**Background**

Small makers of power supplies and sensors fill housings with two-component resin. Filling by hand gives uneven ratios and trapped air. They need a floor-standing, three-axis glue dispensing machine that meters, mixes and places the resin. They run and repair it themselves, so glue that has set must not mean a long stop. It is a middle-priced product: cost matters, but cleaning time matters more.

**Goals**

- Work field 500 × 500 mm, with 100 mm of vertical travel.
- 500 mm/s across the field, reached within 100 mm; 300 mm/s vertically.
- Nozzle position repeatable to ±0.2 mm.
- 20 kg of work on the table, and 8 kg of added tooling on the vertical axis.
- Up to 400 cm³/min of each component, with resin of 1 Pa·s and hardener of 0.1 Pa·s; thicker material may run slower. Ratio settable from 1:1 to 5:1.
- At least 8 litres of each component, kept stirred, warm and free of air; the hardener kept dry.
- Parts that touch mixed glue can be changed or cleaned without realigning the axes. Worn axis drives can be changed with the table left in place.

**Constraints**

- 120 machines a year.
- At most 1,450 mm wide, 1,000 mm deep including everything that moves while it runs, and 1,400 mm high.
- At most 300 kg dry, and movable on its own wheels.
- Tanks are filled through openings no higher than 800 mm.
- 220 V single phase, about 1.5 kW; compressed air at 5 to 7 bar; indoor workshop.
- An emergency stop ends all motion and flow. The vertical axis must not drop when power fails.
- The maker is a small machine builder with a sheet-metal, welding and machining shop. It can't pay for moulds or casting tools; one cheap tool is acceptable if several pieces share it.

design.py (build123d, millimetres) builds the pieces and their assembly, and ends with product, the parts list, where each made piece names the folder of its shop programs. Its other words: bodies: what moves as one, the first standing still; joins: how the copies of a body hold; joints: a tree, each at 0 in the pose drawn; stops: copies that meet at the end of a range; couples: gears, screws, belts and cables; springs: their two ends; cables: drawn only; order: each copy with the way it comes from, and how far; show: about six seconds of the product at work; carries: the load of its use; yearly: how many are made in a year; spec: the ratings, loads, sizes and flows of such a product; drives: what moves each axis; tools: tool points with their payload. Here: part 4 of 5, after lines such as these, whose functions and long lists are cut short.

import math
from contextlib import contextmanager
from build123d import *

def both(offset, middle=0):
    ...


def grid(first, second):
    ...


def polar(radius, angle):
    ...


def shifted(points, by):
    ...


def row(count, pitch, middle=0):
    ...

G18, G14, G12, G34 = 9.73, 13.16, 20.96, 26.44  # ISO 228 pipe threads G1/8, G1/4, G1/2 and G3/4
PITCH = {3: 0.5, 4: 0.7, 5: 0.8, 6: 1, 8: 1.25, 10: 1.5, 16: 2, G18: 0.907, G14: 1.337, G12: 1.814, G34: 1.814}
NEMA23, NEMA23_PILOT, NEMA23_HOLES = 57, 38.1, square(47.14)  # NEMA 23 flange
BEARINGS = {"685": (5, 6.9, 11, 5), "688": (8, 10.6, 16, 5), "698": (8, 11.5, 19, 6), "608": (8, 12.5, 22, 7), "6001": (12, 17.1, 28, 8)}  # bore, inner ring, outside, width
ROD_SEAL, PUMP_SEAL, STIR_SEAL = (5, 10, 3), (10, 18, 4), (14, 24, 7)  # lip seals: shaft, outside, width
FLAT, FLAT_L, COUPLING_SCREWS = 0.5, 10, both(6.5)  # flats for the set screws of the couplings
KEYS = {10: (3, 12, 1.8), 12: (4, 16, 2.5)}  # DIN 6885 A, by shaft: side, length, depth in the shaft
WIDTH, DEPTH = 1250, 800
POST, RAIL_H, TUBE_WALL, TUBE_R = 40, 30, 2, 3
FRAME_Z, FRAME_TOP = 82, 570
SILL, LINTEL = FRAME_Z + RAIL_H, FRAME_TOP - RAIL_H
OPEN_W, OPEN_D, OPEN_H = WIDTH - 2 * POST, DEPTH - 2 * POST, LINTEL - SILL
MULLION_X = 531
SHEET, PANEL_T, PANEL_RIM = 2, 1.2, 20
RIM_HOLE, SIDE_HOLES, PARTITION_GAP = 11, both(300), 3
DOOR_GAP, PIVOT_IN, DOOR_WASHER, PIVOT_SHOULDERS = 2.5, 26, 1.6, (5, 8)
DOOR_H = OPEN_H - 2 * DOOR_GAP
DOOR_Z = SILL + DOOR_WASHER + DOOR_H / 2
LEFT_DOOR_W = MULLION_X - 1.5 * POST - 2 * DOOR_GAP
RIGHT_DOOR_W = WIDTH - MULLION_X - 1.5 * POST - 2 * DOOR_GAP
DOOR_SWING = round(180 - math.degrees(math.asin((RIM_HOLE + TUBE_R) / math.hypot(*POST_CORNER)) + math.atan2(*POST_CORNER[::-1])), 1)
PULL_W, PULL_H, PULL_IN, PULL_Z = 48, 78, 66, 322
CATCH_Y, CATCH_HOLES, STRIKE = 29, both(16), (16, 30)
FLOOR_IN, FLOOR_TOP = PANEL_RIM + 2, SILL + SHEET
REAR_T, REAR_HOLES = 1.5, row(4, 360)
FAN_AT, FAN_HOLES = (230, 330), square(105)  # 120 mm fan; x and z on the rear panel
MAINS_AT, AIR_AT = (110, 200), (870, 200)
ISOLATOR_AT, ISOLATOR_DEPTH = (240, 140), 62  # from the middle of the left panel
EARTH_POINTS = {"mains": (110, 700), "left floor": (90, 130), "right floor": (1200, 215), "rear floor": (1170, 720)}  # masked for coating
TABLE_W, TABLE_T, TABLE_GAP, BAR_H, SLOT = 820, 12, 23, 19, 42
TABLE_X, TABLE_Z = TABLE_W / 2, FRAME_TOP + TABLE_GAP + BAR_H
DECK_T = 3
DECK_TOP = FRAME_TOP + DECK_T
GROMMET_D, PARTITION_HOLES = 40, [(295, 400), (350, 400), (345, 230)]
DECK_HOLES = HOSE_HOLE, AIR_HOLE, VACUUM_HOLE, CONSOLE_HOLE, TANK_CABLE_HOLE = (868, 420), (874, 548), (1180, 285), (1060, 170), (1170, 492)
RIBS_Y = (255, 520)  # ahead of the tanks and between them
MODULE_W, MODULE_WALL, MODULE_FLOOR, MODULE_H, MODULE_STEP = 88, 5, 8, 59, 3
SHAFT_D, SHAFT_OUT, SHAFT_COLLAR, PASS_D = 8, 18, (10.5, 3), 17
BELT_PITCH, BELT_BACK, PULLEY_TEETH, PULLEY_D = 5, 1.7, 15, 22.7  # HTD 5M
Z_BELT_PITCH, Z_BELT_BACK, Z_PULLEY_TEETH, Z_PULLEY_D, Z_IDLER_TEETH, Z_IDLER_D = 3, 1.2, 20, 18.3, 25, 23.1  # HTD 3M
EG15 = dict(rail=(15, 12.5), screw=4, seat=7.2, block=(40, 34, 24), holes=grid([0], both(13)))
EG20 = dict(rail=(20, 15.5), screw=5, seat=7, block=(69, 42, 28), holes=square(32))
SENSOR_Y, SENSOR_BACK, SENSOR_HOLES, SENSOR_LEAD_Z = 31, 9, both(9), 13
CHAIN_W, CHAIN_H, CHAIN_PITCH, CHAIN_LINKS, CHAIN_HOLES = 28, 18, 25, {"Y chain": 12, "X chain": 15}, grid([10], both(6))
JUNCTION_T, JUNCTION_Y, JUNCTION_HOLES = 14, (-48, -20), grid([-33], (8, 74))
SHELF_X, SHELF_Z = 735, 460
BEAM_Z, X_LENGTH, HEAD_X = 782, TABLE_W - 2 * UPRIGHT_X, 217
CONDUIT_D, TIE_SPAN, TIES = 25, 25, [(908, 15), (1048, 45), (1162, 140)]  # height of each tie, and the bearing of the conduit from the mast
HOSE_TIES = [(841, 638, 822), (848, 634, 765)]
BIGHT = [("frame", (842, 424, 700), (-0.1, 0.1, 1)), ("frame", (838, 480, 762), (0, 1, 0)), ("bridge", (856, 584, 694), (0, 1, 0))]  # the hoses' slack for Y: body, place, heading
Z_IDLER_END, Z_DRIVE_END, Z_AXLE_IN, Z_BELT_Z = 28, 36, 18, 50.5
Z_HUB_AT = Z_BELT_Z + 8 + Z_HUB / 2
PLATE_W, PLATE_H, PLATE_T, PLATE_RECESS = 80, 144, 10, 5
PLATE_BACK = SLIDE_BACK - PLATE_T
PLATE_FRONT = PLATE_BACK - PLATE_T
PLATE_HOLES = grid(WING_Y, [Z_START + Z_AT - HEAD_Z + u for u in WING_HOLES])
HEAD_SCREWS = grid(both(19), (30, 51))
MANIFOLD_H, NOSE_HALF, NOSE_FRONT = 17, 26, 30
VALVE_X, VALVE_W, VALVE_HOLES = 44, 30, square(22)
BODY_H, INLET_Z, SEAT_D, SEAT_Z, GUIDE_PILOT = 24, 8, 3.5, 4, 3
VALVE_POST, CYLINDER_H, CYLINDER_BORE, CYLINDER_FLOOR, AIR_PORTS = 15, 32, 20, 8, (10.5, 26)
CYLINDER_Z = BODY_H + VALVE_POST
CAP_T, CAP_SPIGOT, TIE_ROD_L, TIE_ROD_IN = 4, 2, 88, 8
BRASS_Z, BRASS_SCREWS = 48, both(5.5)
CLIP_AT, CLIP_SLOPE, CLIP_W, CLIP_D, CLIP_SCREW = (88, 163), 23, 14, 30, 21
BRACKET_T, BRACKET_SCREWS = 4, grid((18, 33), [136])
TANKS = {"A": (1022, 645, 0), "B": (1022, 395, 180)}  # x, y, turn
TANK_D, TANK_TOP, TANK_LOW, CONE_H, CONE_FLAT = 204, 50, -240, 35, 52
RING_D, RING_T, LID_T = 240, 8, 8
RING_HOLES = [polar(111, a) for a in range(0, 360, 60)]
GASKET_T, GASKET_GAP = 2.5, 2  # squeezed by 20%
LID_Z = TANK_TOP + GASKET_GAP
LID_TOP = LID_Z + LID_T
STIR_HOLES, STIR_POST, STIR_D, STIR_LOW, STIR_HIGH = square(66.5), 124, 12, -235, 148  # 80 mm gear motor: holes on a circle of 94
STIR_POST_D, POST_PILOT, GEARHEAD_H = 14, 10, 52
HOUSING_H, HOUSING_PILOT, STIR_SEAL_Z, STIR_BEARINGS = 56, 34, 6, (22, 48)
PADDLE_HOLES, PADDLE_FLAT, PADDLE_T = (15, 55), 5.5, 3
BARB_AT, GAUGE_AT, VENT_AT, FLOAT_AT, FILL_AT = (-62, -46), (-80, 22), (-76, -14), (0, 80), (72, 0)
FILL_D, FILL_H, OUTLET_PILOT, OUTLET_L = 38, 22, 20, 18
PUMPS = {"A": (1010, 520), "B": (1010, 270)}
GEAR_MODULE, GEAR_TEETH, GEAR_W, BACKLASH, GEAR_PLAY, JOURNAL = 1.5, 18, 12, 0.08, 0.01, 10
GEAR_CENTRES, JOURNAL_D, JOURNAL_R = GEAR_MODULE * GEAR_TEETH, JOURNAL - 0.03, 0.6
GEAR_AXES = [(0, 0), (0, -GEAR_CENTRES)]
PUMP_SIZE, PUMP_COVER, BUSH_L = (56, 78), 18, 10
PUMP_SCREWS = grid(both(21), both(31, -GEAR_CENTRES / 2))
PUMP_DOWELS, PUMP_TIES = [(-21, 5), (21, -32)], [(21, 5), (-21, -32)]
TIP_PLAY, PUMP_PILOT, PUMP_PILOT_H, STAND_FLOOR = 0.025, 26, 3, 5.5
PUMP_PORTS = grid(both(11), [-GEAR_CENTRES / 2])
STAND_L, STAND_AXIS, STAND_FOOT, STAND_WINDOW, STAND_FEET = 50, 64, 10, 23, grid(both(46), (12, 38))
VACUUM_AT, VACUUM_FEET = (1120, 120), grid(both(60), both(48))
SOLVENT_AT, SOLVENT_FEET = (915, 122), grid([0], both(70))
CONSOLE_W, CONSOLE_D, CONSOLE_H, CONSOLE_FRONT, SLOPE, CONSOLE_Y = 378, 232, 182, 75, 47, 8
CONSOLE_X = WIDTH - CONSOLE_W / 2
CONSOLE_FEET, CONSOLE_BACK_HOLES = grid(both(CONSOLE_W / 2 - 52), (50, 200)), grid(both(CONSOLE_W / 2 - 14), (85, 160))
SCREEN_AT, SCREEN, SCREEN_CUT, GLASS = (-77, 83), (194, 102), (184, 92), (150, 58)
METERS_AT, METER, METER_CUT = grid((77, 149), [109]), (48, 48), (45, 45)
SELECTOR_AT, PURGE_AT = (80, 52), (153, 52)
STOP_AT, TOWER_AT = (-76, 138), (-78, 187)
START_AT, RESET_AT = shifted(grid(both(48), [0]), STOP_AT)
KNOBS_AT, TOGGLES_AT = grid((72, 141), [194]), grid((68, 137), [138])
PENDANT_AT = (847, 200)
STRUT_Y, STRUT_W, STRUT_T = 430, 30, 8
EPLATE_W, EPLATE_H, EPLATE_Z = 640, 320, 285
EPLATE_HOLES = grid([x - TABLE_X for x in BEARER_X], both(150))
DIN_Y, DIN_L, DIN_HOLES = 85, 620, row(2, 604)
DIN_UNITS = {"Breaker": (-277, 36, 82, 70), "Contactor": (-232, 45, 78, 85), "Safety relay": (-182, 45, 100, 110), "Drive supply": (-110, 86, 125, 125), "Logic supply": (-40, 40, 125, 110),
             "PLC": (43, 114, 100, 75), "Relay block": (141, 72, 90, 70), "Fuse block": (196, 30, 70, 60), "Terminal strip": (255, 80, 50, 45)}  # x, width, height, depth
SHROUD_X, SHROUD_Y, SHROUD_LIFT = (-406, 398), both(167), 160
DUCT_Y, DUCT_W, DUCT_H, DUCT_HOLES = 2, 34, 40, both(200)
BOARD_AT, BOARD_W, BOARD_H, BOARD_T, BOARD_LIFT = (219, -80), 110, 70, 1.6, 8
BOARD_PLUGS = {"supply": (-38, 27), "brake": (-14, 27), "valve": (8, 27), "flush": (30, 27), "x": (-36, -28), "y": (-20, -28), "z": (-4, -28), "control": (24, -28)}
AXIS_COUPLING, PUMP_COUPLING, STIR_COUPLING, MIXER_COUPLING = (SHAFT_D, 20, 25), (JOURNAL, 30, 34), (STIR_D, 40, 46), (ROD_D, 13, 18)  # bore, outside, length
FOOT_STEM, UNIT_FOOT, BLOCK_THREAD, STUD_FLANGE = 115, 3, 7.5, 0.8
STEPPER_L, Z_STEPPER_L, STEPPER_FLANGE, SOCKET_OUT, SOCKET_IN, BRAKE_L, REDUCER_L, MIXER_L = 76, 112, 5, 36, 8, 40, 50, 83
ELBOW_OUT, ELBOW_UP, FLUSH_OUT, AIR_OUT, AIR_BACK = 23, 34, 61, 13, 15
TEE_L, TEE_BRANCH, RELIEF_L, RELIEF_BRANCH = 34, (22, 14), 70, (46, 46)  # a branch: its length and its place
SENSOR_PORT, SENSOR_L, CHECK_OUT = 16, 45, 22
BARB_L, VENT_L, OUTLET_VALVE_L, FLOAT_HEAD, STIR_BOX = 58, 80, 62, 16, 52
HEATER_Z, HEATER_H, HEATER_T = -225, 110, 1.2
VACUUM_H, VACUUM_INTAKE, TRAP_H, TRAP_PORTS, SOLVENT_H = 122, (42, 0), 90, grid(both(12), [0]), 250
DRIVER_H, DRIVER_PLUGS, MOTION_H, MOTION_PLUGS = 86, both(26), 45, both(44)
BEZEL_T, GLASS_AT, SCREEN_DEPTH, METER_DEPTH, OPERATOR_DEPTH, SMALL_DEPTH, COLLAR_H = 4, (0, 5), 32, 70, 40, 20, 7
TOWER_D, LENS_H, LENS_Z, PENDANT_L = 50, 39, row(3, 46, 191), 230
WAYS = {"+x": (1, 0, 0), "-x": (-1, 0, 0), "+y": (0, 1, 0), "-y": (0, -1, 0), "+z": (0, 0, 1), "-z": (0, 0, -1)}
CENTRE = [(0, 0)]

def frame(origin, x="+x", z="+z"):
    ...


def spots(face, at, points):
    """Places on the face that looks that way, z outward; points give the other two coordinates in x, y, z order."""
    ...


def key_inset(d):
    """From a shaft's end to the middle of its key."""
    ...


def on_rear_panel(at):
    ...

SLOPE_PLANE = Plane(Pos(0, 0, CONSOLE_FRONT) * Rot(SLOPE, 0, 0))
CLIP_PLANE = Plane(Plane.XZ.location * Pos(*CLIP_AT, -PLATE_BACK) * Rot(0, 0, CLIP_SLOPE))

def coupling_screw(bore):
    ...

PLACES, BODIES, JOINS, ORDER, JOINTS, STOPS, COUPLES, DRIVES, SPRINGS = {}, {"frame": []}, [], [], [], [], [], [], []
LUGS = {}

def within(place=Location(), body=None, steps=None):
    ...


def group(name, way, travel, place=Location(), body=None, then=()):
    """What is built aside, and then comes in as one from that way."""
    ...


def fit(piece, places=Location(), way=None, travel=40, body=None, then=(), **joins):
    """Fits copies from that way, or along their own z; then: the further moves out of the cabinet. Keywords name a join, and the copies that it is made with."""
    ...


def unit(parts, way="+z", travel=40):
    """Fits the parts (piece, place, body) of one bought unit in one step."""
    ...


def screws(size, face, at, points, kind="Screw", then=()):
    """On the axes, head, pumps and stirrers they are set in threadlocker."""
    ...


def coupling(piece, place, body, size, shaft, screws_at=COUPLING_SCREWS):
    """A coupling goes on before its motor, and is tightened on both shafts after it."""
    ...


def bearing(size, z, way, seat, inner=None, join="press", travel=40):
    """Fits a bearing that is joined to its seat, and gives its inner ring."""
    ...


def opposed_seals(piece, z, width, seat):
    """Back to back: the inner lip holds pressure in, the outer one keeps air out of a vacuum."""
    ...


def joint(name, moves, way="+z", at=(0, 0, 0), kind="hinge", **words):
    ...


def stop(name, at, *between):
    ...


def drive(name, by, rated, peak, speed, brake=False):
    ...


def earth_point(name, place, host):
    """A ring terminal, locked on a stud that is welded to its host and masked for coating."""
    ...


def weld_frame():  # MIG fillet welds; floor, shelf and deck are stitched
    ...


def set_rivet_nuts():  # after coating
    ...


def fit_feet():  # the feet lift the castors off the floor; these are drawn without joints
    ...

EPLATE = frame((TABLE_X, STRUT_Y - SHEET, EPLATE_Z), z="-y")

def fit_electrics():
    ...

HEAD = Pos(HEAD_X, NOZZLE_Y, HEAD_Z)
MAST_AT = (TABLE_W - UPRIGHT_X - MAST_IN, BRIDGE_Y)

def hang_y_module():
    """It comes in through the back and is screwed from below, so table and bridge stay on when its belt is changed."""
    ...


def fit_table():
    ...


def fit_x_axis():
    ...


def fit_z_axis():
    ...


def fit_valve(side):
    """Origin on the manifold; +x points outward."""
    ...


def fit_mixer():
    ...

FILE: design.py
def fit_head():
    """The head is built and leak-tested on the bench; four screws beside the mixer shaft hold it from the front."""
    fit("Slide plate", way="-y")
    screws("M5x16", "-y", PLATE_BACK + PLATE_RECESS + 0.5, PLATE_HOLES)
    with group("mixing head", "-y", 80):
        fit_mixer()
        for side, way, x, elbow in zip("AB", ("-x", "+x"), both(VALVE_X), ("Glue elbow", "Flush tee")):
            with within(frame((x, 0, MANIFOLD_H), way)):
                fit_valve(side)
                fit(elbow, spots("+x", VALVE_W / 2, [(0, INLET_Z)]))
            fit("Air elbow", spots(way, math.copysign(VALVE_X + VALVE_W / 2, x), [(0, MANIFOLD_H + CYLINDER_Z + z) for z in AIR_PORTS]), travel=5)
        fit("Conduit bracket", frame((0, PLATE_BACK + BRACKET_T, 0), z="-y"), "+y")
        screws("M4x12", "+y", PLATE_BACK + BRACKET_T, BRACKET_SCREWS)
    fit("Screw M4x14", spots("-y", PLATE_FRONT + PLATE_RECESS, HEAD_SCREWS), travel=80)
    with within(Location(CLIP_PLANE)):
        fit("Conduit clip")
        screws("M4x8", "+z", UNIT_FOOT, [(0, -CLIP_SCREW)])


def pump_place(side):
    x, y = PUMPS[side]
    return frame((x - GEAR_W - PUMP_COVER, y, FLOOR_TOP + STAND_AXIS), "+y", "+x")


def fit_pump(side):
    name, face, flats = f"pump {side}", GEAR_W + PUMP_COVER, Rot(0, 0, 180)
    with within(pump_place(side)):
        with group(name, "+z", 320):
            with group(f"{name} front", "+z", 10):
                front = fit("Pump front", Pos(0, 0, GEAR_W))
                fit("Pump bush", spots("+z", GEAR_W + JOURNAL_R, GEAR_AXES), "-z", press=front)
                opposed_seals("Pump seal", face + PUMP_PILOT_H - 2 * PUMP_SEAL[2], PUMP_SEAL[2], front)
                fit("Dowel 5x40", spots("+z", GEAR_W / 2 - 20, PUMP_DOWELS), "-z", press=front)
            fit("Pump centre", way="-z")
            gear = fit("Drive gear", flats, "-z", 80, name)
            idler = fit("Idler gear", Pos(*GEAR_AXES[1]) * Rot(0, 0, 180 / GEAR_TEETH), "-z", body=f"{name} idler")
            with group(f"{name} rear", "-z", 40):
                rear = fit("Pump rear", Pos(0, 0, -PUMP_COVER))
                fit("Pump bush", spots("+z", -BUSH_L - JOURNAL_R, GEAR_AXES), press=rear)
            screws("M5x40", "-z", -PUMP_COVER, PUMP_TIES)  # they keep the pump shut when it comes off its stand
            fit("Pump key", Pos(0, 0, face + STAND_WINDOW - 1 - key_inset(JOURNAL)) * flats, "+y", body=name, press=gear)
            fit("Pump stand", Pos(0, 0, face), travel=60)
            screws("M5x60", "-z", -PUMP_COVER, PUMP_SCREWS)
            with coupling("Pump coupling", Pos(0, 0, face + STAND_WINDOW) * flats, name, "M4x8", JOURNAL):
                motor = unit([("Pump drive", Pos(0, 0, face + STAND_L)), ("Pump drive shaft", Pos(0, 0, face + STAND_L) * flats, name)])
                screws("M4x14", "+z", face + STAND_L + STEPPER_FLANGE, NEMA23_HOLES)
            for piece, port in zip(("Suction tee", "Relief valve"), PUMP_PORTS[::-1]):  # all pipe threads are set in sealant
                fit(piece, frame((*port, -PUMP_COVER), "-x", "-z"))
            x, y = PUMP_PORTS[0]
            fit("Pressure sensor", spots("-x", x - SENSOR_PORT, [(y, -PUMP_COVER - RELIEF_BRANCH[1])]))
        screws("M5x20", "+y", STAND_FOOT - STAND_AXIS, shifted(STAND_FEET, (0, face)))
        joint(name, name)
        joint(f"{name} idler", f"{name} idler", at=(*GEAR_AXES[1], 0))
    COUPLES.append({"follows": f"{name} idler", "drive": name, "ratio": -1, "between": [idler, gear]})
    drive(name, motor, 6, 9, 900)  # 2 N m stepper through 5:1, 3.5 N m at full speed; 3 cm3 a turn at 25 bar asks 1.7


def tank_place(side):
    x, y, turn = TANKS[side]
    return Pos(x, y, DECK_TOP) * Rot(0, 0, turn)


def fit_tank(side):  # TIG welds
    name = f"stirrer {side}"
    with within(tank_place(side)):
        with group(f"tank {side}", "+z", 380):
            shell = fit("Tank shell")
            with within(Pos(0, 0, TANK_LOW - CONE_H)):
                cone = fit("Tank cone", way="-z", weld=shell)
                fit("Tank outlet", way="-z", weld=cone)
                slope = math.degrees(math.atan2(CONE_H, TANK_D / 2 - SHEET - CONE_FLAT / 2))
                earth_point(f"tank {side}", Rot(0, 0, -TANKS[side][2]) * Pos(CONE_FLAT / 2, 0, 0) * Rot(0, -slope, 0) * frame((45, 0, -SHEET), z="-z"), cone)
            for z in (0, TANK_TOP - RING_T):
                fit("Tank ring", Pos(0, 0, z), travel=60, weld=shell)
            fit("Tank heater", Pos(0, 0, HEATER_Z), "-z", 200, glue=shell)
            fit("Outlet valve", spots("-z", TANK_LOW - CONE_H - OUTLET_L, CENTRE))
    for x, y in RING_HOLES[::2]:
        screws("M6x10", "-z", FRAME_TOP, shifted([(x, y)], TANKS[side]), then=[(0, 0, -RAIL_H), (x / 8, y / 8, 0), (WIDTH - TABLE_W, 0, 0)])
    with within(tank_place(side)):
        fit("Lid gasket", Pos(0, 0, TANK_TOP - (GASKET_T - GASKET_GAP) / 2))
        with group(f"lid {side}", "+z", 320):
            lid = fit("Tank lid", Pos(0, 0, LID_Z))
            neck = fit("Fill neck", Pos(*FILL_AT, LID_TOP), weld=lid)
            housing = fit("Seal housing", Pos(0, 0, LID_TOP), weld=lid)
            fit("Stirrer post", spots("+z", LID_TOP, STIR_HOLES), weld=lid)
            with within(Pos(0, 0, LID_TOP)):
                opposed_seals("Stirrer seal", STIR_SEAL_Z, STIR_SEAL[2], housing)
                rings = [bearing("6001", STIR_BEARINGS[0], "+z", housing, name)]
                fit("Bearing spacer", Pos(0, 0, STIR_BEARINGS[0] + BEARINGS["6001"][3]))
                rings.append(bearing("6001", STIR_BEARINGS[1], "+z", housing, name))
            shaft = fit("Stirrer shaft", Pos(0, 0, STIR_LOW), "-z", 120, name, glue=rings)  # retaining compound
            fit("Stirrer clip", Pos(0, 0, LID_TOP + HOUSING_H), "+x", body=name)
            fit("Stirrer key", Pos(0, 0, STIR_HIGH - key_inset(STIR_D)), "-y", body=name, press=shaft)
            with within(Pos(0, -PADDLE_FLAT, STIR_LOW), name):
                fit("Paddle", frame((0, 0, 0), z="-y"))
                screws("M5x12", "-y", -PADDLE_T, grid([0], PADDLE_HOLES))
            with coupling("Stirrer coupling", Pos(0, 0, STIR_HIGH + 2), name, "M4x8", STIR_D):
                top = Pos(0, 0, LID_TOP + STIR_POST)
                motor = unit([("Stirrer motor", top * Rot(0, 0, -TANKS[side][2])), ("Stirrer motor shaft", top, name)])
                screws("M6x65", "+z", LID_TOP + STIR_POST + GEARHEAD_H, STIR_HOLES)
        screws("M6x16", "+z", LID_TOP, RING_HOLES)
        fit("Float switch", Pos(*FLOAT_AT, LID_TOP), travel=220)
        fit("Vacuum gauge", Pos(*GAUGE_AT, LID_TOP))
        fit("Vacuum barb", Pos(*BARB_AT, LID_TOP))
        unit([(piece, Pos(*VENT_AT, LID_TOP)) for piece in ("Vent valve", "Vent knob")])
        fit("Fill cap", Pos(*FILL_AT, LID_TOP + FILL_H))
        joint(name, name)
    drive(name, motor, 8, 10, 180)  # the gearhead's limit


CONSOLE = Pos(CONSOLE_X, CONSOLE_Y, DECK_TOP)


def fit_control(at, *parts):
    unit([(piece, Pos(*at)) for piece in parts], travel=60)
    fit("Panel nut", Pos(*at, -SHEET - 5), "-z", OPERATOR_DEPTH, then=[(-at[0] / 10, CONSOLE_D, 0)])


def fit_console():
    with within(CONSOLE):
        with group("console", "+z", 60):
            skin = fit("Console skin")
            for piece, way, x in zip(("Console left side", "Console right side"), ("-x", "+x"), both(CONSOLE_W / 2)):
                with group(piece, way, 80):
                    wall = fit(piece, frame((x, 0, 0), "+y", "+x"), weld=skin)  # TIG, ground flush; the grinder breaks the skin's cut edges with the seams
                    for face, at, points in (("+z", SHEET, CONSOLE_FEET), ("-y", CONSOLE_D - SHEET, CONSOLE_BACK_HOLES)):
                        fit("Clinch nut", spots(face, at, [p for p in points if p[0] * x > 0]), press=wall)
                    if x > 0:
                        earth_point("console", spots("-x", x - SHEET, [(170, 50)])[0], wall)
            with within(Location(SLOPE_PLANE)):
                case, glass = unit([(piece, Pos(*SCREEN_AT)) for piece in ("Touch panel", "Touch glass")])
                JOINS.extend([[case, skin, "snap"], [glass, case, "glue"]])
                fit_control(SELECTOR_AT, "Selector", "Selector knob")
                fit_control(PURGE_AT, "Purge button", "Purge cap")
                fit("Temperature controller", spots("+z", 0, METERS_AT), travel=80, snap=skin)
            with within(Pos(0, 0, CONSOLE_H)):
                fit_control(STOP_AT, "Stop button", "Stop cap")
                fit_control(START_AT, "Start button", "Start cap")
                fit_control(RESET_AT, "Reset button", "Reset cap")
                lenses = [(f"{colour} lens", Pos(*TOWER_AT, z)) for colour, z in zip(("Green", "Amber", "Red"), LENS_Z)]
                unit([("Tower light", Pos(*TOWER_AT)), *lenses])
                fit("Panel nut", Pos(*TOWER_AT, -SHEET - 5), "-z")
                fit("Speed knob", spots("+z", 0, KNOBS_AT))
                fit("Toggle switch", spots("+z", 0, TOGGLES_AT))
                fit("Lock nut", spots("-z", -SHEET, KNOBS_AT + TOGGLES_AT), travel=19)
        screws("M4x8", "-z", -DECK_T, CONSOLE_FEET, then=[(0, 0, -30), (0, -CONSOLE_D, 0)])
        fit("Console back", frame((0, CONSOLE_D, 0), "-x", "+y"))
        screws("M4x8", "+y", CONSOLE_D + SHEET, CONSOLE_BACK_HOLES, "Button screw")
    fit("Teach pendant", Pos(*PENDANT_AT, DECK_TOP), travel=200, rests="Deck-1")


def close_cabinet():
    middle = SILL + OPEN_H / 2
    for name, (x, y) in EARTH_POINTS.items():
        out = [(math.copysign(200, x - WIDTH / 2), 0, 0)]
        LUGS[name] = fit("Earth lug", Pos(x, y, FLOOR_TOP), then=out)
        fit("Toothed washer", Pos(x, y, FLOOR_TOP + 1), then=out)
        screws("M5x10", "+z", FLOOR_TOP + 1.6, [(x, y)], then=out)
    with within(EPLATE):
        fit("Switchgear cover", frame((0, 0, SHROUD_LIFT + PANEL_T), z="-z"), "+z", 30, then=[(-TABLE_W, 0, 0)])
        screws("M5x10", "+z", SHROUD_LIFT + PANEL_T, EPLATE_HOLES)
    for piece, width, post, hinge in (("Left door", LEFT_DOOR_W, POST, 1), ("Right door", RIGHT_DOOR_W, WIDTH - POST, -1)):
        name = piece.lower()
        with within(spots("-x" if hinge > 0 else "+x", MULLION_X - hinge * POST / 2, [(CATCH_Y, middle)])[0]):
            catch = fit("Door catch")
            screws("M5x12", "+z", 2, grid([0], CATCH_HOLES))
        pivot = (post + hinge * PIVOT_IN, RIM_HOLE)
        (lower, upper), inside = spots("+z", SILL, [pivot]) + spots("-z", LINTEL, [pivot]), [(0, POST, 0), (-hinge * 2 * POST, 0, 0)]
        fit("Nylon washer", lower, "-y")
        with group(name, "-y", 60, frame((post + hinge * (DOOR_GAP + width / 2), 0, DOOR_Z), "-x", "+y"), name):
            leaf = fit(piece)
            strike = fit("Door strike", Pos(-hinge * (width / 2 - PANEL_T - STRIKE[0] / 2), 0, PANEL_RIM - SHEET), weld=leaf)
            earth_point(name, Pos(hinge * (width / 2 - 70), 40 - DOOR_H / 2, PANEL_T), leaf)
            fit("Door pull", Pos(-hinge * (width / 2 - PULL_IN), PULL_Z - DOOR_Z) * Rot(0, 0, 90 - 90 * hinge), "-z", snap=leaf)
        fit("Nylon washer", lower * Pos(0, 0, DOOR_WASHER + PANEL_T), travel=30, then=inside)
        fit("Pivot screw", lower, travel=30, then=inside)  # it holds the door's rim between two washers
        fit("Long pivot screw", upper, travel=30, then=inside)  # the door floats on it, 3.4 under the lintel
        joint(name, name, "-z" if hinge > 0 else "+z", (*pivot, middle), range=[0, DOOR_SWING], holds_by="hand")  # it swings free, and a magnet holds it shut
        stop(name, 0, strike, catch)
    for name, piece, x, along, inward, stud in (("left panel", "Switch panel", -REAR_T, "+y", "+x", -200), ("right panel", "Side panel", WIDTH + REAR_T, "-y", "-x", 200)):
        with within(frame((x, DEPTH / 2, middle), along, inward)):
            with group(name, "-z", 80):
                earth_point(name, Pos(stud, 60 - OPEN_H / 2, REAR_T), fit(piece))
                if piece == "Switch panel":
                    unit([(part, frame((*ISOLATOR_AT, 0), z="-z")) for part in ("Main switch", "Main switch handle")], "-z", 70)
                    fit("Panel nut", Pos(*ISOLATOR_AT, REAR_T), travel=70)
            screws("M5x10", "-z", 0, grid(SIDE_HOLES, both((OPEN_H + RAIL_H) / 2)))
    with within(frame((WIDTH / 2, DEPTH + REAR_T, middle), z="-y")):
        with group("rear panel", "-z", 60):
            earth_point("rear panel", Pos(*on_rear_panel((EARTH_POINTS["rear floor"][0] - 60, SILL + 60)), REAR_T), fit("Rear panel"))
            fit("Fan", Pos(*on_rear_panel(FAN_AT), REAR_T))
            screws("M4x10", "-z", 0, shifted(FAN_HOLES, on_rear_panel(FAN_AT)), "Button screw")
            for piece, at in (("Mains gland", MAINS_AT), ("Air inlet", AIR_AT)):
                fit(piece, spots("-z", 0, [on_rear_panel(at)]))
                fit("Gland nut", Pos(*on_rear_panel(at), REAR_T))
        screws("M5x10", "-z", 0, grid(REAR_HOLES, both((OPEN_H + RAIL_H) / 2)))


def fit_glue_supply():
    for side in PUMPS:
        fit_pump(side)
    for piece, at, feet in (("Solvent tank", SOLVENT_AT, SOLVENT_FEET), ("Vacuum pump", VACUUM_AT, VACUUM_FEET)):
        fit(piece, Pos(*at, FLOOR_TOP), "+x", 420)
        screws("M5x12", "+z", FLOOR_TOP + UNIT_FOOT, shifted(feet, at))
    fit("Vacuum trap", Pos(*VACUUM_AT, FLOOR_TOP) * Pos(*VACUUM_INTAKE, VACUUM_H))
    for side in TANKS:
        fit_tank(side)


weld_frame()
set_rivet_nuts()
fit_feet()
fit_electrics()
fit_table()
hang_y_module()
with within(body="bridge"):
    fit_x_axis()
with within(body="carriage"):
    fit_z_axis()
with within(HEAD, "head"):
    fit_head()
fit_console()
fit_glue_supply()
close_cabinet()

# ================================================================ Cables and hoses
CABLES = []
BLACK, SHEATH, SIGNAL, BRAID, AIR_TUBE = "black plastic", "black rubber", "grey plastic", "stainless steel", "#e6e6e0 plastic"
EARTH, SOLVENT_TUBE = "green and yellow plastic", "white plastic"  # the solvent runs in PTFE
LIVE, NEUTRAL, PLUS, MINUS = "brown plastic", "light blue plastic", "red plastic", "dark blue plastic"
LANES = grid(row(6, 4.8), row(7, 4.8, 22))  # places in the wiring duct


def waypoint(body, at, way):
    return [body, [round(v, 2) for v in at], [round(v, 4) for v in way.normalized()]]


def curve(body, *points):
    """A free run through these points."""
    points = [Vector(p) for p in points]
    return [waypoint(body, p, points[min(k + 1, len(points) - 1)] - points[max(k - 1, 0)]) for k, p in enumerate(points)]


def bent(body, *corners, reach=30):
    """Straight runs from corner to corner, each rounded over that reach."""
    points = [Vector(c) for c in corners]
    legs = [b - a for a, b in zip(points, points[1:])]
    room = [leg.length / (1 if k in (0, len(legs) - 1) else 2) - 0.2 for k, leg in enumerate(legs)]
    run = [waypoint(body, points[0], legs[0])]
    for k, corner in enumerate(points[1:-1]):
        cut = min(reach, room[k], room[k + 1])
        run += [waypoint(body, corner + leg.normalized() * side * cut, leg) for side, leg in ((-1, legs[k]), (1, legs[k + 1]))]
    return [*run, waypoint(body, points[-1], legs[-1])]


def beside(run, across, up):
    """The same run, off its centre line."""
    moved = []
    for body, at, way in run:
        side = Vector(way).cross(Vector(0, 1, 0)).normalized()
        moved.append(waypoint(body, Vector(at) + side * across + side.cross(Vector(way)) * up, Vector(way)))
    return moved


def cable(d, finish, *runs):
    CABLES.append({"d": d, "finish": finish, "through": [point for run in runs for point in run]})


def on(copy, *point):
    """A point of a copy, in the machine's coordinates."""
    piece, _, number = copy.rpartition("-")
    return (PLACES[piece][int(number) - 1] * Pos(*point)).position


def terminal(name, pole, side=-1):
    _, width, height, depth = DIN_UNITS[name]
    return on(f"{name}-1", row(width // 10, 9)[pole], side * (height / 2 - 6), depth - 18)


def driver_plug(number, plug, pole=0, piece="Stepper driver"):
    return on(f"{piece}-{number}", 0, DRIVER_PLUGS[plug] + 8 * pole, DRIVER_H)


def motion_plug(plug, pole):
    return on("Motion controller-1", row(5, 24)[pole], MOTION_PLUGS[plug], MOTION_H)


def board_plug(name):
    return on("Interface board-1", *BOARD_PLUGS[name], BOARD_T)


def from_loom(start, end=0):
    """From a terminal into the duct, and out of its left (-1) or right (1) end."""
    lane = on("Wiring duct-1", end * (DIN_L / 2 + 36), *LANES[len(CABLES) % len(LANES)])
    front = min(start.Y - 36, STRUT_Y - DUCT_H - 32)
    return [start, (start.X, front, start.Z), (start.X, front, lane.Z), (start.X, lane.Y, lane.Z), *[lane] * abs(end)]


def through_partition(number, k, count, radius=11):
    y, z = shifted([polar(radius, 360 * k / count)], PARTITION_HOLES[number])[0]
    return [(x, y, z) for x in both(42, TABLE_W)]


def through_deck(at, k, count, reach=45, radius=11):
    x, y = shifted([polar(radius, 360 * k / count)], at)[0]
    return [(x, y, z) for z in both(reach, DECK_TOP)]


def socket(motor, length=STEPPER_L):
    return [on(motor, -SOCKET_OUT - out, 0, length - SOCKET_IN) for out in (30, 0)]


def link(d, finish, a, b):
    cable(d, finish, bent("frame", *from_loom(a), *from_loom(b)[::-1], reach=16))


def lug(name):
    """The ring terminal's tail, and a point clear of it."""
    return [on(LUGS[name], 6.5, 0, 2), on(LUGS[name], 12, 0, 30)]


def wire_switchgear():
    (x, z), behind = MAINS_AT, (POST + 24, STRUT_Y + 60, MAINS_AT[1])
    cord = Vector(x, DEPTH - 50, z)
    cable(8, SHEATH, bent("frame", (x, DEPTH + 70, z), cord))
    for k, (finish, up) in enumerate(zip((LIVE, NEUTRAL), both(4))):
        load, line = ([on("Main switch-1", side, up, -ISOLATOR_DEPTH - out) for out in (30 + up, 0)] for side in both(5))
        cable(3, finish, bent("frame", cord, cord - (0, 70, 0), *line))
        cable(3, finish, bent("frame", *from_loom(terminal("Breaker", 2 * k), -1), (*behind[:2], EPLATE_Z), *load, reach=16))
        for load in ("Contactor", "Logic supply"):
            link(3, finish, terminal("Breaker", 2 * k, 1), terminal(load, 1 + k, 1))
        for load in ("Drive supply", "Relay block"):
            link(3, finish, terminal("Contactor", 1 + k), terminal(load, k, 1))
    for k in range(3):
        link(4.5, SHEATH, terminal("Relay block", k + 3), terminal("Fuse block", k, 1))
    for k in range(2):
        link(4.5, SHEATH, terminal("Fuse block", k), driver_plug(k + 1, 0, 1, "Speed controller"))
    for k, finish in enumerate((PLUS, MINUS)):
        link(3, finish, terminal("Logic supply", k), terminal("Terminal strip", 6 * k, 1))
        link(3, finish, terminal("Drive supply", 4 * k + 2), driver_plug(1, 0, 1 - k, "Mixer driver"))
        for number in range(1, 6):
            link(3, finish, terminal("Drive supply", 4 * k + number % 4), driver_plug(number, 0, 1 - k))
    stop_circuit = [
        (terminal("Safety relay", 1, 1), terminal("Terminal strip", 2, 1)),  # 24 V
        (terminal("Safety relay", 0), terminal("Contactor", 0, 1)),  # coil
        (terminal("Safety relay", 3, 1), terminal("Contactor", 3, 1)),  # mirror contact, in series with the reset button
        (terminal("Safety relay", 1), board_plug("supply")),  # brake, glue and flush valves
        (terminal("Safety relay", 2), terminal("PLC", 5)),  # supply of the purge output
        (terminal("Safety relay", 3), terminal("PLC", 10, 1)),  # stop signal
        (terminal("Safety relay", 3), motion_plug(1, 1)),  # stop input
        (driver_plug(3, 1, 1), board_plug("control")),  # the Z driver frees the brake once its motor has current
    ]
    control_lines = [(terminal("Terminal strip", 1, 1), terminal("PLC", 0, 1)), (terminal("Terminal strip", 0), motion_plug(1, 4)), (terminal("PLC", 10), terminal("Relay block", 3, 1)),
                     (terminal("PLC", 9), board_plug("control")), (terminal("PLC", 8), motion_plug(1, 2)), (terminal("PLC", 2), driver_plug(1, 1, 0, "Mixer driver")),
                     (motion_plug(0, 4), board_plug("control")), *[(motion_plug(0, k), driver_plug(k + 1, 1)) for k in range(3)],
                     *[(terminal("PLC", k), driver_plug(k + 4, 1)) for k in range(2)]]
    for a, b in stop_circuit + control_lines:
        link(4, SIGNAL, a, b)
    fan = on("Fan-1", 0, 0, 25)
    cable(4, SIGNAL, bent("frame", *from_loom(terminal("Terminal strip", 1), -1), (*behind[:2], fan.Z), fan - (0, 40, 0), fan))
    screw = lug("mains")[::-1]
    cable(3, EARTH, bent("frame", cord, cord - (0, 30, 0), *screw))
    cable(3, EARTH, bent("frame", *from_loom(terminal("Terminal strip", 7), -1), behind, *screw))


def bond_metal():
    for part, floor in (("left panel", "left floor"), ("right panel", "right floor"), ("rear panel", "rear floor"), ("tank A", "rear floor"), ("tank B", "rear floor")):
        cable(3, EARTH, bent("frame", *lug(part), lug(floor)[1] + (0, 0, 110), *lug(floor)[::-1]))
    for door_name, floor in (("left door", "left floor"), ("right door", "right floor")):
        end, clear = lug(floor)
        cable(3, EARTH, bent(door_name, *lug(door_name)), bent("frame", (clear.X, 90, clear.Z + 40), clear + (0, 0, 40), end))
    below, above = through_deck(CONSOLE_HOLE, 0, 1, 25, 0)
    cable(3, EARTH, bent("frame", *lug("console"), above, below, lug("right floor")[1] + (0, 0, 250), *lug("right floor")[::-1]))


def chain_loop(fixed, moving, bodies, run):
    """The rolling part of a drag chain; gives the way of a cable in it."""
    mouth, end = on(f"{fixed}-1", -CHAIN_LINKS[fixed] * CHAIN_PITCH, 0, CHAIN_H / 2), on(moving, -CHAIN_PITCH, 0, CHAIN_H / 2)
    out, up, radius = on(f"{fixed}-1", -1, 0, 0) - on(f"{fixed}-1", 0, 0, 0), Vector(0, 0, 1), (end.Z - mouth.Z) / 2
    centre = end + out * run - up * radius

    def way(side):
        turn = [(centre - up * radius, out), (centre + out * radius, up), (centre + up * radius, -out)]
        return [waypoint(bodies[0], mouth + side, out), *[waypoint(bodies[1], at + side, toward) for at, toward in turn], waypoint(bodies[2], end + side, -out)]

    for offset in both((CHAIN_W - CHAIN_H) / 2):
        cable(CHAIN_H, BLACK, way(out.cross(up) * offset))
    return way


def sensor_lead(number, reach):
    return [on(f"Home sensor-{number}", 0, y, SENSOR_LEAD_Z - MODULE_FLOOR) for y in (reach, 7)]


def wire_axes():
    gap, level = TABLE_X + SHROUD_X[1] + 5.5, SHELF_Z - 18
    over = [Vector(gap, y, level) for y in both(45, STRUT_Y - SHROUD_LIFT)[::-1]]  # between the cover and the partition
    near, plug = socket("Stepper-1")
    cable(6, SHEATH, bent("frame", *from_loom(driver_plug(1, 0, -1), 1), *over, (near.X, near.Y + 40, level), near, plug))
    out, eye = sensor_lead(1, 36)
    cable(4, SIGNAL, bent("frame", *from_loom(board_plug("y"), 1), *[at + (0, 0, 6) for at in over], (out.X, out.Y, level + 6), out, eye))
    loop = chain_loop("Y chain", "Chain end-1", ("frame", "frame", "bridge"), 260)
    for offset, start in zip(row(5, 4.2), (driver_plug(2, 0, -1), driver_plug(3, 0, -1), *map(board_plug, ("brake", "x", "z")))):
        side = Vector(offset, 0, 0)
        entry, bracket, box = on("Y chain-1", 0, 0, CHAIN_H / 2) + side, on("Chain end-1", 0, 0, CHAIN_H / 2) + side, on("Junction box-1", -5, sum(JUNCTION_Y) / 2 + offset, 2)
        turn, leave, aisle = entry + (0, 24 - offset, 0), bracket + (0, 30 - offset, 0), SHELF_X + 50 - offset
        cable(4, SHEATH, bent("frame", *from_loom(start, 1), (aisle, STRUT_Y + 60, entry.Z), (aisle, turn.Y, entry.Z), turn, entry), loop(side),
              bent("bridge", bracket, leave, (box.X, leave.Y, leave.Z), (box.X, box.Y, leave.Z), box))
    outlets = [on("Junction box-1", -JUNCTION_T / 2, JUNCTION_Y[0], z) for z in row(5, 12, 44)]
    under = BEAM_Z + 8
    climbs = [[at, at + (0, 36 - 5 * k, 0), (at.X, at.Y + 36 - 5 * k, under)] for k, at in enumerate(outlets)]
    near, plug = socket("Stepper-2")
    cable(6, SHEATH, bent("bridge", *climbs[0], (near.X, near.Y, under), near, plug))
    cable(4, SHEATH, bent("bridge", *climbs[4], *sensor_lead(2, 40)))
    loop = chain_loop("X chain", "Chain end-2", ("bridge", "carriage", "carriage"), 126)
    plugs = [on("Brake stepper-1", -27.5, 0, Z_STEPPER_L + BRAKE_L / 2), socket("Brake stepper-1", Z_STEPPER_L)[1], None]
    for climb, offset, plug in zip(climbs[1:], row(3, -6), plugs):
        side = Vector(0, offset, 0)
        entry, bracket = on("X chain-1", 0, 0, CHAIN_H / 2) + side, on("Chain end-2", 0, 0, CHAIN_H / 2) + side
        turn, (out, eye) = bracket + (40, 0, 0), sensor_lead(3, 32)
        end = [turn + (0, 0, 30), (plug.X, plug.Y, turn.Z + 30), plug] if plug else [turn + (0, -45, 25), (out.X, turn.Y - 55, turn.Z + 25), out, eye]
        cable(4, SHEATH, bent("bridge", *climb, (entry.X + 30, entry.Y + 45, under), entry + (30, 45, 0), entry + (30, 0, 0), entry), loop(side), bent("carriage", bracket, turn, *end))


def wire_bay():
    loads, aisle = [], TABLE_W + 75
    between = lambda below: [(x, RIBS_Y[1] + below[1] - TANK_CABLE_HOLE[1], below[2] - 30) for x in (aisle, below[0] - 30)]  # between the tanks
    for number, (x, y, _) in enumerate(TANKS.values(), 1):
        near, plug = socket(f"Pump drive-{number}", REDUCER_L + STEPPER_L)
        loads.append((4.5, SHEATH, driver_plug(number + 3, 0, -1), [(aisle + 50, near.Y, near.Z + 60), near, plug]))
        mat = Vector(x - TANK_D / 2 - HEATER_T, y, DECK_TOP + HEATER_Z + 20)
        loads.append((4.5, "black silicone", terminal("Relay block", number), [(aisle, 385, 260), (aisle, y, mat.Z - 50), (aisle, y, mat.Z), mat]))
        for d, finish, start, k in ((4.5, SHEATH, driver_plug(number, 0, -1, "Speed controller"), 0), (3, EARTH, terminal("Terminal strip", 7), 1)):
            below, above = through_deck(TANK_CABLE_HOLE, 3 * number + k - 3, 6, 85)
            box = on(f"Stirrer motor-{number}", 7 - STIR_BOX, 6 * k, 62)
            loads.append((d, finish, start, [(aisle, 420, 260), (aisle, RIBS_Y[1], 330), *between(below), below, above, (box.X, *above[1:]), (box.X, box.Y, above[2] + 20), box]))
        below, above = through_deck(TANK_CABLE_HOLE, 3 * number - 1, 6, 125)
        switch = on(f"Float switch-{number}", 0, 0, FLOAT_HEAD)
        cable(4, SIGNAL, bent("frame", *from_loom(terminal("PLC", number, 1), 1), *through_partition(1, number, 10), *between(below), below, above,
                              (above[0], switch.Y, above[2]), (switch.X, switch.Y, above[2]), switch))
        plug, clear = (on(f"Pressure sensor-{number}", 0, 0, SENSOR_L + out) for out in (0, 14))
        cable(4, SIGNAL, bent("frame", *from_loom(terminal("PLC", 7 + number, 1), 1), *through_partition(1, number + 2, 10), (TABLE_W + 50, clear.Y, 270), clear + (0, 0, 50), clear, plug))
        probe, meter = Vector(2 * x - mat.X, y, mat.Z + 70), [on(f"Temperature controller-{number}", 10, 0, -METER_DEPTH - out) for out in (22, 0)]
        below, above = through_deck(CONSOLE_HOLE, number, 2, 45, 5)
        cable(4, "grey silicone", bent("frame", probe, probe + (20 + 6 * number, 0, 0), (probe.X + 20 + 6 * number, 260, probe.Z), below, above, *meter))  # thermocouple
    for d, finish, start, z in ((4.5, SHEATH, terminal("Fuse block", 2), 55), (3, EARTH, terminal("Terminal strip", 7), 65)):
        pump = on("Vacuum pump-1", -75, 0, z)
        loads.append((d, finish, start, [pump + (-40, 85, 90), pump - (40, 0, 0), pump]))
    for k, (d, finish, start, way) in enumerate(loads):
        cable(d, finish, bent("frame", *from_loom(start, 1), *through_partition(2, k, len(loads)), *way))
    coils = [*[on("Solenoid bank-1", x, 48, 50) for x in both(10.5)], *[on("Flush valves-1", 0, y, 56) for y in both(15)]]  # glue, air to the pot, solvent, purge air
    for k, (start, coil) in enumerate(zip((*map(board_plug, ("valve", "flush", "flush")), terminal("PLC", 7)), coils)):
        cable(4, SIGNAL, bent("frame", *from_loom(start, 1), *through_partition(1, k + 5, 10), coil + (25, 0, 0), coil))

def wire_console():
    backs = [("Stop button-1", OPERATOR_DEPTH, terminal("Safety relay", 0, 1)), ("Touch panel-1", SCREEN_DEPTH, terminal("PLC", 3, 1)), ("Tower light-1", 14, terminal("PLC", 6)),
             ("Selector-1", OPERATOR_DEPTH, terminal("PLC", 4, 1)), ("Purge button-1", OPERATOR_DEPTH, terminal("PLC", 5, 1)),
             ("Start button-1", OPERATOR_DEPTH, terminal("PLC", 6, 1)), ("Reset button-1", OPERATOR_DEPTH, terminal("Safety relay", 2, 1))]
    for k in (1, 2):
        backs += [(f"Temperature controller-{k}", METER_DEPTH, terminal("Relay block", 4 + k, 1)),
                  (f"Speed knob-{k}", SMALL_DEPTH, driver_plug(k, 1, 1, "Speed controller")), (f"Toggle switch-{k}", SMALL_DEPTH, driver_plug(k, 1, -1, "Speed controller"))]
    for k, (copy, depth, start) in enumerate(backs):
        wall, deck = through_partition(0, k, len(backs)), through_deck(CONSOLE_HOLE, k, len(backs))
        cable(4, SIGNAL, bent("frame", *from_loom(start, 1), *wall, (*deck[0][:2], wall[0][2]), deck[1], on(copy, 0, 0, -depth - 22), on(copy, 0, 0, -depth)))
    below, above = through_deck(HOSE_HOLE, 3, 4, radius=15)
    plug = on("Teach pendant-1", 0, PENDANT_L / 2, 45)
    cable(4, SIGNAL, bent("frame", *from_loom(motion_plug(1, 0), 1), *through_partition(1, 9, 10), below, above, plug + (0, 40, 0), plug))
    for k in (1, 2):  # 24 V for the temperature controllers
        wall, deck = through_partition(0, k, 2, radius=5), through_deck(CONSOLE_HOLE, 2 * k - 1, 4, radius=5)
        meter = [on(f"Temperature controller-{k}", -10, 0, -METER_DEPTH - out) for out in (22, 0)]
        cable(4, SIGNAL, bent("frame", *from_loom(terminal("Terminal strip", 2 + k, 1), 1), *wall, (*deck[0][:2], wall[0][2]), deck[1], *meter))


def lay_hoses():
    between = [sum(pair) / 2 for pair in zip(*TIES[1:])]
    tied = [(*shifted([polar(TIE_SPAN, a)], MAST_AT)[0], z) for z, a in (*TIES[:2], between, TIES[2])]
    conduit = curve("bridge", (838, 640, 832), *tied, (762, 680, 1202), (757, 735, 1217), (725, 770, 1210), (676, 758, 1184))  # it bows to the rear, with slack for all of X and Z
    conduit[-1][2] = [-0.7, -0.6, -0.38]
    along = on("Conduit clip-1", -1, 0, 0) - on("Conduit clip-1", 0, 0, 0)
    conduit += [waypoint("head", on("Conduit clip-1", x, 0, CLIP_D / 2), along) for x in (CLIP_W, -CLIP_W / 2)]
    cable(CONDUIT_D, BLACK, conduit)  # without its corrugations
    for at in HOSE_TIES:
        cable(2.5, "white plastic", curve("bridge", *[Vector(at) + polar(12, a) for a in range(-90, 271, 60)], Vector(at) + (22, -12)))

    def to_head(d, finish, place, supply, *head):
        """From the bay through the deck at the middle of the Y travel, in a standing bight to the conduit, and on to the head; place is its place in the bundle."""
        deck, up = Vector(*HOSE_HOLE, DECK_TOP) + place, Vector(WAYS["+z"])
        bight = [waypoint(body, Vector(at) + place, Vector(way)) for body, at, way in BIGHT]
        bundle = curve("bridge", *[Vector(at) + place for at in HOSE_TIES[::-1]])
        cable(d, finish, bent("frame", *supply, deck - up * 70, deck + up * 10), bight, bundle, beside(conduit[1:], -place[0], place[1]), *head)

    def onto(way, copy, *point):
        return [waypoint("head", on(copy, *point), Vector(WAYS[way]))]

    glue_ways = [("Glue elbow-1", 9, (6, 0), [(266, 456, 996), (228, 418, 986), (176, 424, 966), (143, 448, 940)]), ("Flush tee-1", 7, (-7, 0), [(290, 470, 972), (299, 457, 930)])]  # bores of 6.4 and 4.5
    for number, (elbow, d, place, way) in enumerate(glue_ways, 1):
        suction, outlet, tap = (on(f"{piece}-{number}", 0, 0, z) for piece, z in (("Suction tee", TEE_L), ("Relief valve", RELIEF_L), ("Outlet valve", OUTLET_VALVE_L)))
        cable(16, BRAID, bent("frame", tap, (tap.X, tap.Y, suction.Z), (suction.X - 50, tap.Y, suction.Z), suction - (50, 0, 0), suction, reach=49))  # bore of 12.7
        spill, back = on(f"Relief valve-{number}", 0, *RELIEF_BRANCH), on(f"Suction tee-{number}", 0, *TEE_BRANCH)
        cable(7, BRAID, curve("frame", spill, spill + (0, 0, 10), spill + (21, 0, 34), spill + (42, 0, 10), back + (0, 0, 8), back))
        turn = outlet - (40, 0, 0)
        to_head(d, BRAID, place, [outlet, turn, (turn.X, HOSE_HOLE[1], 250)], curve("head", *way), onto("-z", elbow, 0, ELBOW_UP, ELBOW_OUT))
    air_ways = [[(231, 476, 1019), (169, 476, 996), (136, 496, 945)], [(225, 476, 1003), (176, 476, 985), (150, 494, 950)], [(274, 484, 975), (284, 500, 935)], [(270, 478, 985), (286, 492, 950)]]
    for k, (way, place) in enumerate(zip(air_ways, ((3.5, 7.6), (3.5, -7.6), (-5.3, 6.5), (-5.3, -6.5)))):  # at rest the solenoid valve feeds the upper ports, which shut the needles
        port = on("Solenoid bank-1", -10.5, (-12, 12)[k % 2], 48)
        to_head(4, AIR_TUBE, place, [port, port + (30, 0, 0)], curve("head", *way), onto("-y", f"Air elbow-{k + 1}", AIR_BACK, 0, AIR_OUT))
    pot, pot_air, flush = on("Solvent tank-1", 0, 0, SOLVENT_H), on("Solvent tank-1", 34, 14, SOLVENT_H), on("Solenoid bank-1", 10.5, -12, 48)
    solvent, purge, rinse = (on("Flush valves-1", *at, 12) for at in ((-21, -15), (0, 30), (-21, 15)))
    fork = [waypoint("head", Vector(266, 478, 958), Vector(WAYS["-z"]))]
    cable(6, SOLVENT_TUBE, bent("frame", pot, pot + (0, 0, 30), (solvent.X, 240, 340), solvent - (0, 60, 0), solvent))
    to_head(4, SOLVENT_TUBE, (-1, 8.4), [rinse, rinse - (0, 35, 0)], fork, onto("-z", "Check valve-2", AIR_BACK, 0, CHECK_OUT))
    cable(4, SOLVENT_TUBE, bent("head", fork[0][1], (250, 478, 958), (250, 478, 997), (168, 478, 997), on("Check valve-1", AIR_BACK, 0, CHECK_OUT), reach=14))
    to_head(4, SHEATH, (-1, -8.4), [*from_loom(driver_plug(1, 0, -1, "Mixer driver"), 1), *through_partition(1, 0, 10)], curve("head", (262, 470, 1004), (236, 464, 1006)), onto("-z", "Mixer motor-1", 6, 6, MIXER_L))
    cable(4, AIR_TUBE, bent("frame", flush, flush + (20, 0, 0), pot + (-15, 150, 70), pot_air + (0, 40, 0), pot_air))
    inlet, bank = on("Air inlet-1", 0, 0, -16), on("Solenoid bank-1", -21, -24, 12)
    (supply, regulated), (feed, low) = ([on(f"{piece} regulator-1", x, 0, 28) for x in both(20)] for piece in ("Air", "Blanket"))
    tee = (regulated + feed) / 2  # push-in tees are drawn as tubes that meet
    cable(8, "blue plastic", bent("frame", inlet, inlet - (0, 40, 0), (TABLE_W + 12, 680, 330), (TABLE_W + 12, supply.Y - 30, 330), supply - (0, 30, 0), supply))
    cable(8, "blue plastic", bent("frame", regulated, feed))
    cable(8, "blue plastic", bent("frame", tee, (bank.X, tee.Y, 350), (bank.X, bank.Y - 60, 350), bank - (0, 60, 0), bank))
    cable(6, "blue plastic", bent("frame", (purge.X, purge.Y, 350), purge))
    below, above = through_deck(AIR_HOLE, 0, 1, 20, 0)
    vent = on("Vent valve-2", 0, -9.5, 58)  # dry air at 0.3 bar blankets the hardener
    cable(8, AIR_TUBE, bent("frame", low, low + (0, 50, 0), (TABLE_W + 14, HOSE_HOLE[1], low.Z + 30), Vector(below) - (0, 0, 35), above),
          curve("frame", (898, 530, 640), (924, 492, 692), (955, 452, 730), (990, 444, 744), (1050, 444, 730), (1090, 440, 715), vent))
    arches = [[(962, 593, 815), (1007, 570, 885), (1076, 510, 937), (1141, 450, 950), (1204, 390, 928), (1244, 340, 878), (1250, 315, 829), (1225, 295, 780), (1195, 286, 735)],
              [(1086, 436, 765), (1107, 400, 802), (1144, 350, 796), (1170, 310, 755)]]
    for k, (arch, offset, port) in enumerate(zip(arches, (9, -9), TRAP_PORTS[::-1])):
        barb, pump, deck = on(f"Vacuum barb-{k + 1}", 0, 0, BARB_L), on("Vacuum trap-1", *port, TRAP_H), Vector(VACUUM_HOLE[0] + offset, VACUUM_HOLE[1], DECK_TOP)
        cable(17, "#b8bcb8 plastic", curve("frame", barb, barb + (0, 0, 35), *arch), bent("frame", deck + (0, 0, 70), deck - (0, 0, 90), pump + (0, 0, 80), pump, reach=60))


wire_switchgear()
bond_metal()
wire_axes()
wire_bay()
wire_console()
lay_hoses()

# ================================================================ Materials, finishes and bought parts
STEEL, DC01, STAINLESS, ALUMINIUM, EXTRUDED = "mild steel S235", "steel DC01", "stainless steel 304", "aluminium 6061-T6", "aluminium 6063-T6"
WHITE, BLUE, GREY = "#eceeee paint", "#0a72d0 paint", "dark grey paint"


def thread(male, d, start, end, pitch=None):
    return {"male": male, "d": d, "pitch": pitch or PITCH[d], "from": list(start), "to": list(end)}


def stem(d, top, end, pitch=None):
    return [thread(True, d, (0, 0, top), (0, 0, end), pitch)]


def tapped(d, points, top, end, pitch=None):
    return [thread(False, d, (*p, top), (*p, end), pitch) for p in points]


def made(material, finish, *names):
    return {name: {"folder": name.lower().replace(" ", "_"), "material": material, "finish": finish} for name in names}


def bought(name, material, finish, grams, threads=None):
    return {"bought": name, "material": material, "finish": finish, "grams": grams, **({"threads": threads} if threads else {})}


def bought_pulley(teeth, d, width, screw=0, pitch=BELT_PITCH):
    return bought(f"timing pulley HTD {pitch}M, {teeth} teeth, for {width} mm belt", "aluminium", "aluminium", 20, [thread(False, 4, (0, -d / 2, screw), (0, -SHAFT_D / 2, screw))])


def bought_coupling(bore, d, grams, kind="jaw", metal="aluminium", screws_at=COUPLING_SCREWS):
    name = f"{kind} coupling {bore} x {bore} mm for {'keys and ' * (bore in KEYS)}set screws"
    return bought(name, metal, metal, grams, [thread(False, coupling_screw(bore), (0, -d / 2, z), (0, -bore / 2, z)) for z in screws_at])


def control(name, body, body_finish, cap, cap_finish):
    return {body: bought(name, "PC", body_finish, 35, stem(22, 0, -14, 1)), cap: bought(name, "PC", cap_finish, 4)}


PIECES = {
    **made(STEEL, WHITE, "Post", "Mullion", "Table spacer", "Front rail", "Rear rail", "Front lintel", "Rear lintel", "Floor rail", "Side rail", "Guard rail", "Table bar", "Rail bearer", "Strut",
           "Partition rail", "Middle rail", "Deck ledge", "Deck rib", "Chain shelf", "Foot plate", "Foot boss", "Floor", "Deck"),
    **made(DC01, BLUE, "Left door", "Right door", "Door strike", "Side panel", "Switch panel", "Rear panel"),
    **made(DC01, WHITE, "Partition", "Console skin", "Console left side", "Console right side", "Console back"),
    **made(DC01, "#26282a paint", "Slot guard"),
    **made(STEEL, "#26282a paint", "Chain arm", "Conduit bracket"),
    **made(DC01, "#565c5e paint", "Hood"),
    **made("galvanised steel DX51D", "zinc steel", "Electrical plate", "Switchgear cover", "Home flag"),
    **made("FR4", "green plastic", "Interface board"),
    **made(EXTRUDED, "aluminium", "Y profile", "X profile", "Z profile", "Saddle", "Chain tray"),
    **made("aluminium 5052-H32", "aluminium", "X cover", "Z cover"),
    **made(ALUMINIUM, "aluminium", "Module seat", "Cross plate", "Riser", "Upright", "Mast foot", "Drive block", "Idler block", "Z idler block", "Motor mount", "Y carriage",
           "X carriage", "Z carriage", "Belt clamp", "Z belt clamp", "Slide plate", "Head plate", "Mixer plate", "Air cylinder", "Cylinder cap", "Pump stand", "Bearing spacer"),
    **made(ALUMINIUM, "black anodised aluminium", "Z drive block"),
    **made(STAINLESS, "stainless steel", "Table", "Mast", "Tank shell", "Tank cone", "Tank outlet", "Tank ring", "Tank lid", "Fill neck", "Seal housing",
           "Stirrer post", "Stirrer shaft", "Paddle"),
    **made("stainless steel 303", "stainless steel", "Drive shaft", "Z drive shaft", "Idler axle", "Idler stud", "Manifold", "Outlet spigot", "Mixer nut",
           "Valve body", "Valve post", "Stroke screw"),
    **made("stainless steel 420", "stainless steel", "Pump front", "Pump centre", "Pump rear", "Drive gear", "Idler gear", "Needle", "Mixer shaft"),
    **made("brass C360", "brass", "Idler spacer", "Rod guide", "Piston"),
    **made("spring steel", "steel", "Valve spring"),
    **made("rubber EPDM", "black rubber", "Lid gasket"),
    "Nut M8": {"bought": "ISO4032 M8"},
    "Nut M5": {"bought": "ISO4032 M5"},
    "Nut M4": {"bought": "ISO4032 M4"},
    "Tie rod": {"bought": f"ROD M4x{TIE_ROD_L}"},
    "Thick washer": bought("thick washer DIN 7349, 8.4 x 21 x 4", "steel", "zinc steel", 9),
    "Lock nut": {"bought": "ISO4035 M8x1"},
    "Foot nut": {"bought": "ISO4035 M16"},
    "Gland nut": {"bought": "ISO4035 M16x1.5"},
    "Clinch nut": {"bought": "CLINCH M4"},
    "Standoff": {"bought": "STANDOFF M3x10"},
    "Nylon washer": {"bought": "NYLON M6"},
    "Circlip": {"bought": "DIN6799 6"},
    "Stirrer clip": {"bought": "DIN6799 9"},
    "Pump key": bought("parallel key DIN 6885 A 3 x 3 x 12", "steel", "steel", 0.8),
    "Stirrer key": bought("parallel key DIN 6885 A 4 x 4 x 16", "steel", "steel", 1.9),
    "Mains gland": {"bought": "GLAND M16"},
    **{f"O-ring {bore}": {"bought": f"ORING {bore}x1.5", "material": f"rubber {kind}"} for bore, kind in ((4, "EPDM"), (6, "EPDM"), (19, "EPDM"), (17, "NBR"), (21, "NBR"))},
    **{f"Bearing {size} {ring}": {"bought": f"BEARING {size}"} for size in BEARINGS for ring in ("inner", "outer")},
    **{name: bought(f"shoulder screw 6 x {length}, M5", "steel", "zinc steel", 5, stem(5, 0, -9)) for name, length in zip(("Pivot screw", "Long pivot screw"), PIVOT_SHOULDERS)},
    "Rivet nut": bought("blind rivet nut M5, knurled, flush head", "steel", "zinc steel", 1.6, tapped(5, CENTRE, -2.5, -11)),
    "Toothed washer": bought("toothed lock washer DIN 6798 for M5", "steel", "zinc steel", 0.3),
    "Spring pin": bought("slotted spring pin ISO 8752 2 x 8", STAINLESS, "stainless steel", 0.1),
    "Weld stud": bought("weld stud M5 x 10", STAINLESS, "stainless steel", 1.6, stem(5, 10, STUD_FLANGE)),
    "Sealing nut": bought("sealing lock nut M8 x 1 with polyamide ring", "steel", "zinc steel", 3, tapped(8, CENTRE, 0, 4, 1)),
    "Packing shim": bought("packing washer M5, picked from 1 to 5 mm to fill the gap", "steel", "zinc steel", 3.6),
    "Cover post": bought("hexagon standoff M5 x 160, male and female", "steel", "zinc steel", 108, stem(5, 0, -10) + tapped(5, CENTRE, SHROUD_LIFT, SHROUD_LIFT - 12)),
    "Earth lug": bought("ring terminal M5 for the earth wire", "copper", "tin", 0.5),
    "Levelling foot": bought("levelling foot M16, pad 78 mm", "steel", "zinc steel", 420, stem(16, FOOT_STEM, 25)),
    "Caster": bought("swivel castor 63 mm, 100 kg", "steel", "zinc steel", 300),
    "Caster wheel": bought("swivel castor 63 mm, 100 kg", "PA6", "#a82430 plastic", 110),
    "Door pull": bought("snap-in flush door pull", "ABS", BLACK, 14),
    "Door catch": bought("magnetic door catch 40 N", "ABS", BLACK, 15),
    "Panel grommet": bought("snap-in cable grommet 40 mm for 1.2 mm sheet", "PA6", BLACK, 3),
    "Deck grommet": bought("snap-in cable grommet 40 mm for 3 mm sheet", "PA6", BLACK, 3),
    "Fan": bought("fan 120 mm 24 V 3 W", "PBT", BLACK, 160, tapped(4, FAN_HOLES, 0, 25)),
    "Air inlet": bought("bulkhead push-in union for 8 mm air tube", "brass", "nickel", 25, stem(16, 0, -16, 1.5)),
    "Y rail": bought("linear ball guide EG20", "steel", "steel", 1490),
    "Guide block 20": bought("linear ball guide EG20", "steel", "steel", 240, tapped(5, EG20["holes"], EG20["block"][2], EG20["block"][2] - BLOCK_THREAD)),
    "X rail": bought("linear ball guide EG15", "steel", "steel", 840),
    "Z rail": bought("linear ball guide EG15", "steel", "steel", 260),
    "Guide block 15": bought("linear ball guide EG15", "steel", "steel", 90, tapped(4, EG15["holes"], EG15["block"][2], EG15["block"][2] - BLOCK_THREAD)),
    "Stepper": bought("stepper motor NEMA 23, 76 mm, 2 N m, 3 A", "steel", "black paint", 800),
    "Stepper rotor": bought("stepper motor NEMA 23, 76 mm, 2 N m, 3 A", "steel", "steel", 300),
    "Brake stepper": bought("stepper motor NEMA 23, 112 mm, 2.8 N m, 3 A, with spring-applied brake of 2 N m, 24 V 5 W", "steel", "black paint", 1550),
    "Brake stepper rotor": bought("stepper motor NEMA 23, 112 mm, 2.8 N m, 3 A, with spring-applied brake of 2 N m, 24 V 5 W", "steel", "steel", 480),
    "Axis coupling": bought_coupling(*AXIS_COUPLING[:2], 18),
    "Pump coupling": bought_coupling(*PUMP_COUPLING[:2], 45),
    "Stirrer coupling": bought_coupling(*STIR_COUPLING[:2], 120, "Oldham"),
    "Mixer coupling": bought_coupling(*MIXER_COUPLING[:2], 13, "Oldham", "brass", BRASS_SCREWS),
    "Y pulley": bought_pulley(PULLEY_TEETH, PULLEY_D, 20),
    "X pulley": bought_pulley(PULLEY_TEETH, PULLEY_D, 15),
    "Z pulley": bought_pulley(Z_PULLEY_TEETH, Z_PULLEY_D + 4, 15, Z_BELT_Z - Z_HUB_AT, Z_BELT_PITCH),
    "Idler": bought("toothed idler pulley HTD 5M, 15 teeth, seats 16 x 5", "aluminium", "aluminium", 13),
    "Z idler": bought("toothed idler pulley HTD 3M, 25 teeth, seats 16 x 5", "aluminium", "aluminium", 15),
    "Y belt": bought("timing belt HTD 5M, 20 wide, steel cord", "TPU", "black rubber", 105),
    "X belt": bought("timing belt HTD 5M, 15 wide, steel cord", "TPU", "black rubber", 90),
    "Z belt": bought("timing belt HTD 3M, 15 wide, steel cord", "TPU", "black rubber", 35),
    "Buffer": bought("rubber buffer 15 x 5 with M4 stud", "rubber", "black rubber", 2, stem(4, 0, -6)),
    "Large buffer": bought("rubber buffer 16 x 10 with M4 stud", "rubber", "black rubber", 5, stem(4, 0, -6)),
    "Home sensor": bought("slot photoelectric sensor 24 V NPN", "PBT", BLACK, 6),
    "Y chain": bought("cable drag chain 18 x 28, radius 55, fixed end", "PA6", BLACK, 150),
    "X chain": bought("cable drag chain 18 x 28, radius 38, fixed end", "PA6", BLACK, 180),
    "Chain end": bought("cable drag chain 18 x 28, moving end", "PA6", BLACK, 12),
    "Junction box": bought("junction box with keyed plugs", "PA6", BLACK, 60),
    "Cable tie": bought("cable tie 3.6 mm", "PA6", "white plastic", 1),
    "Conduit clip": bought("clip for 25 mm corrugated conduit", "PA6", BLACK, 5),
    "Mixer motor": bought("DC motor 50 mm, 24 V 40 W, 3000 rpm", "steel", "black paint", 400),
    "Mixer rotor": bought("DC motor 50 mm, 24 V 40 W, 3000 rpm", "steel", "steel", 200),
    "Mixer tube": bought("disposable dynamic mixer tube, 12 mm bore", "PP", "clear", 5),
    "Mixer element": bought("disposable dynamic mixer element", "acetal (POM)", "#e0808c plastic", 3),
    "Rod seal": bought("spring-loaded lip seal 5 x 10 x 3", "rubber EPDM", "black rubber", 0.3),
    "Mixer seal": bought("spring-loaded rotary lip seal 5 x 10 x 3, filled PTFE, 50 bar at 1 m/s", "PTFE", "dark grey plastic", 0.4),
    "Pump seal": bought("shaft seal 10 x 18 x 4", "rubber EPDM", "black rubber", 2),
    "Stirrer seal": bought("pressure shaft seal 14 x 24 x 7", "rubber EPDM", "black rubber", 3),
    "Pump bush": bought("PTFE-lined bronze bush 10 x 12 x 10", "phosphor bronze", "bronze", 3),
    "Glue elbow": bought("hose elbow G1/8", "brass", "brass", 40, stem(G18, 0, -6)),
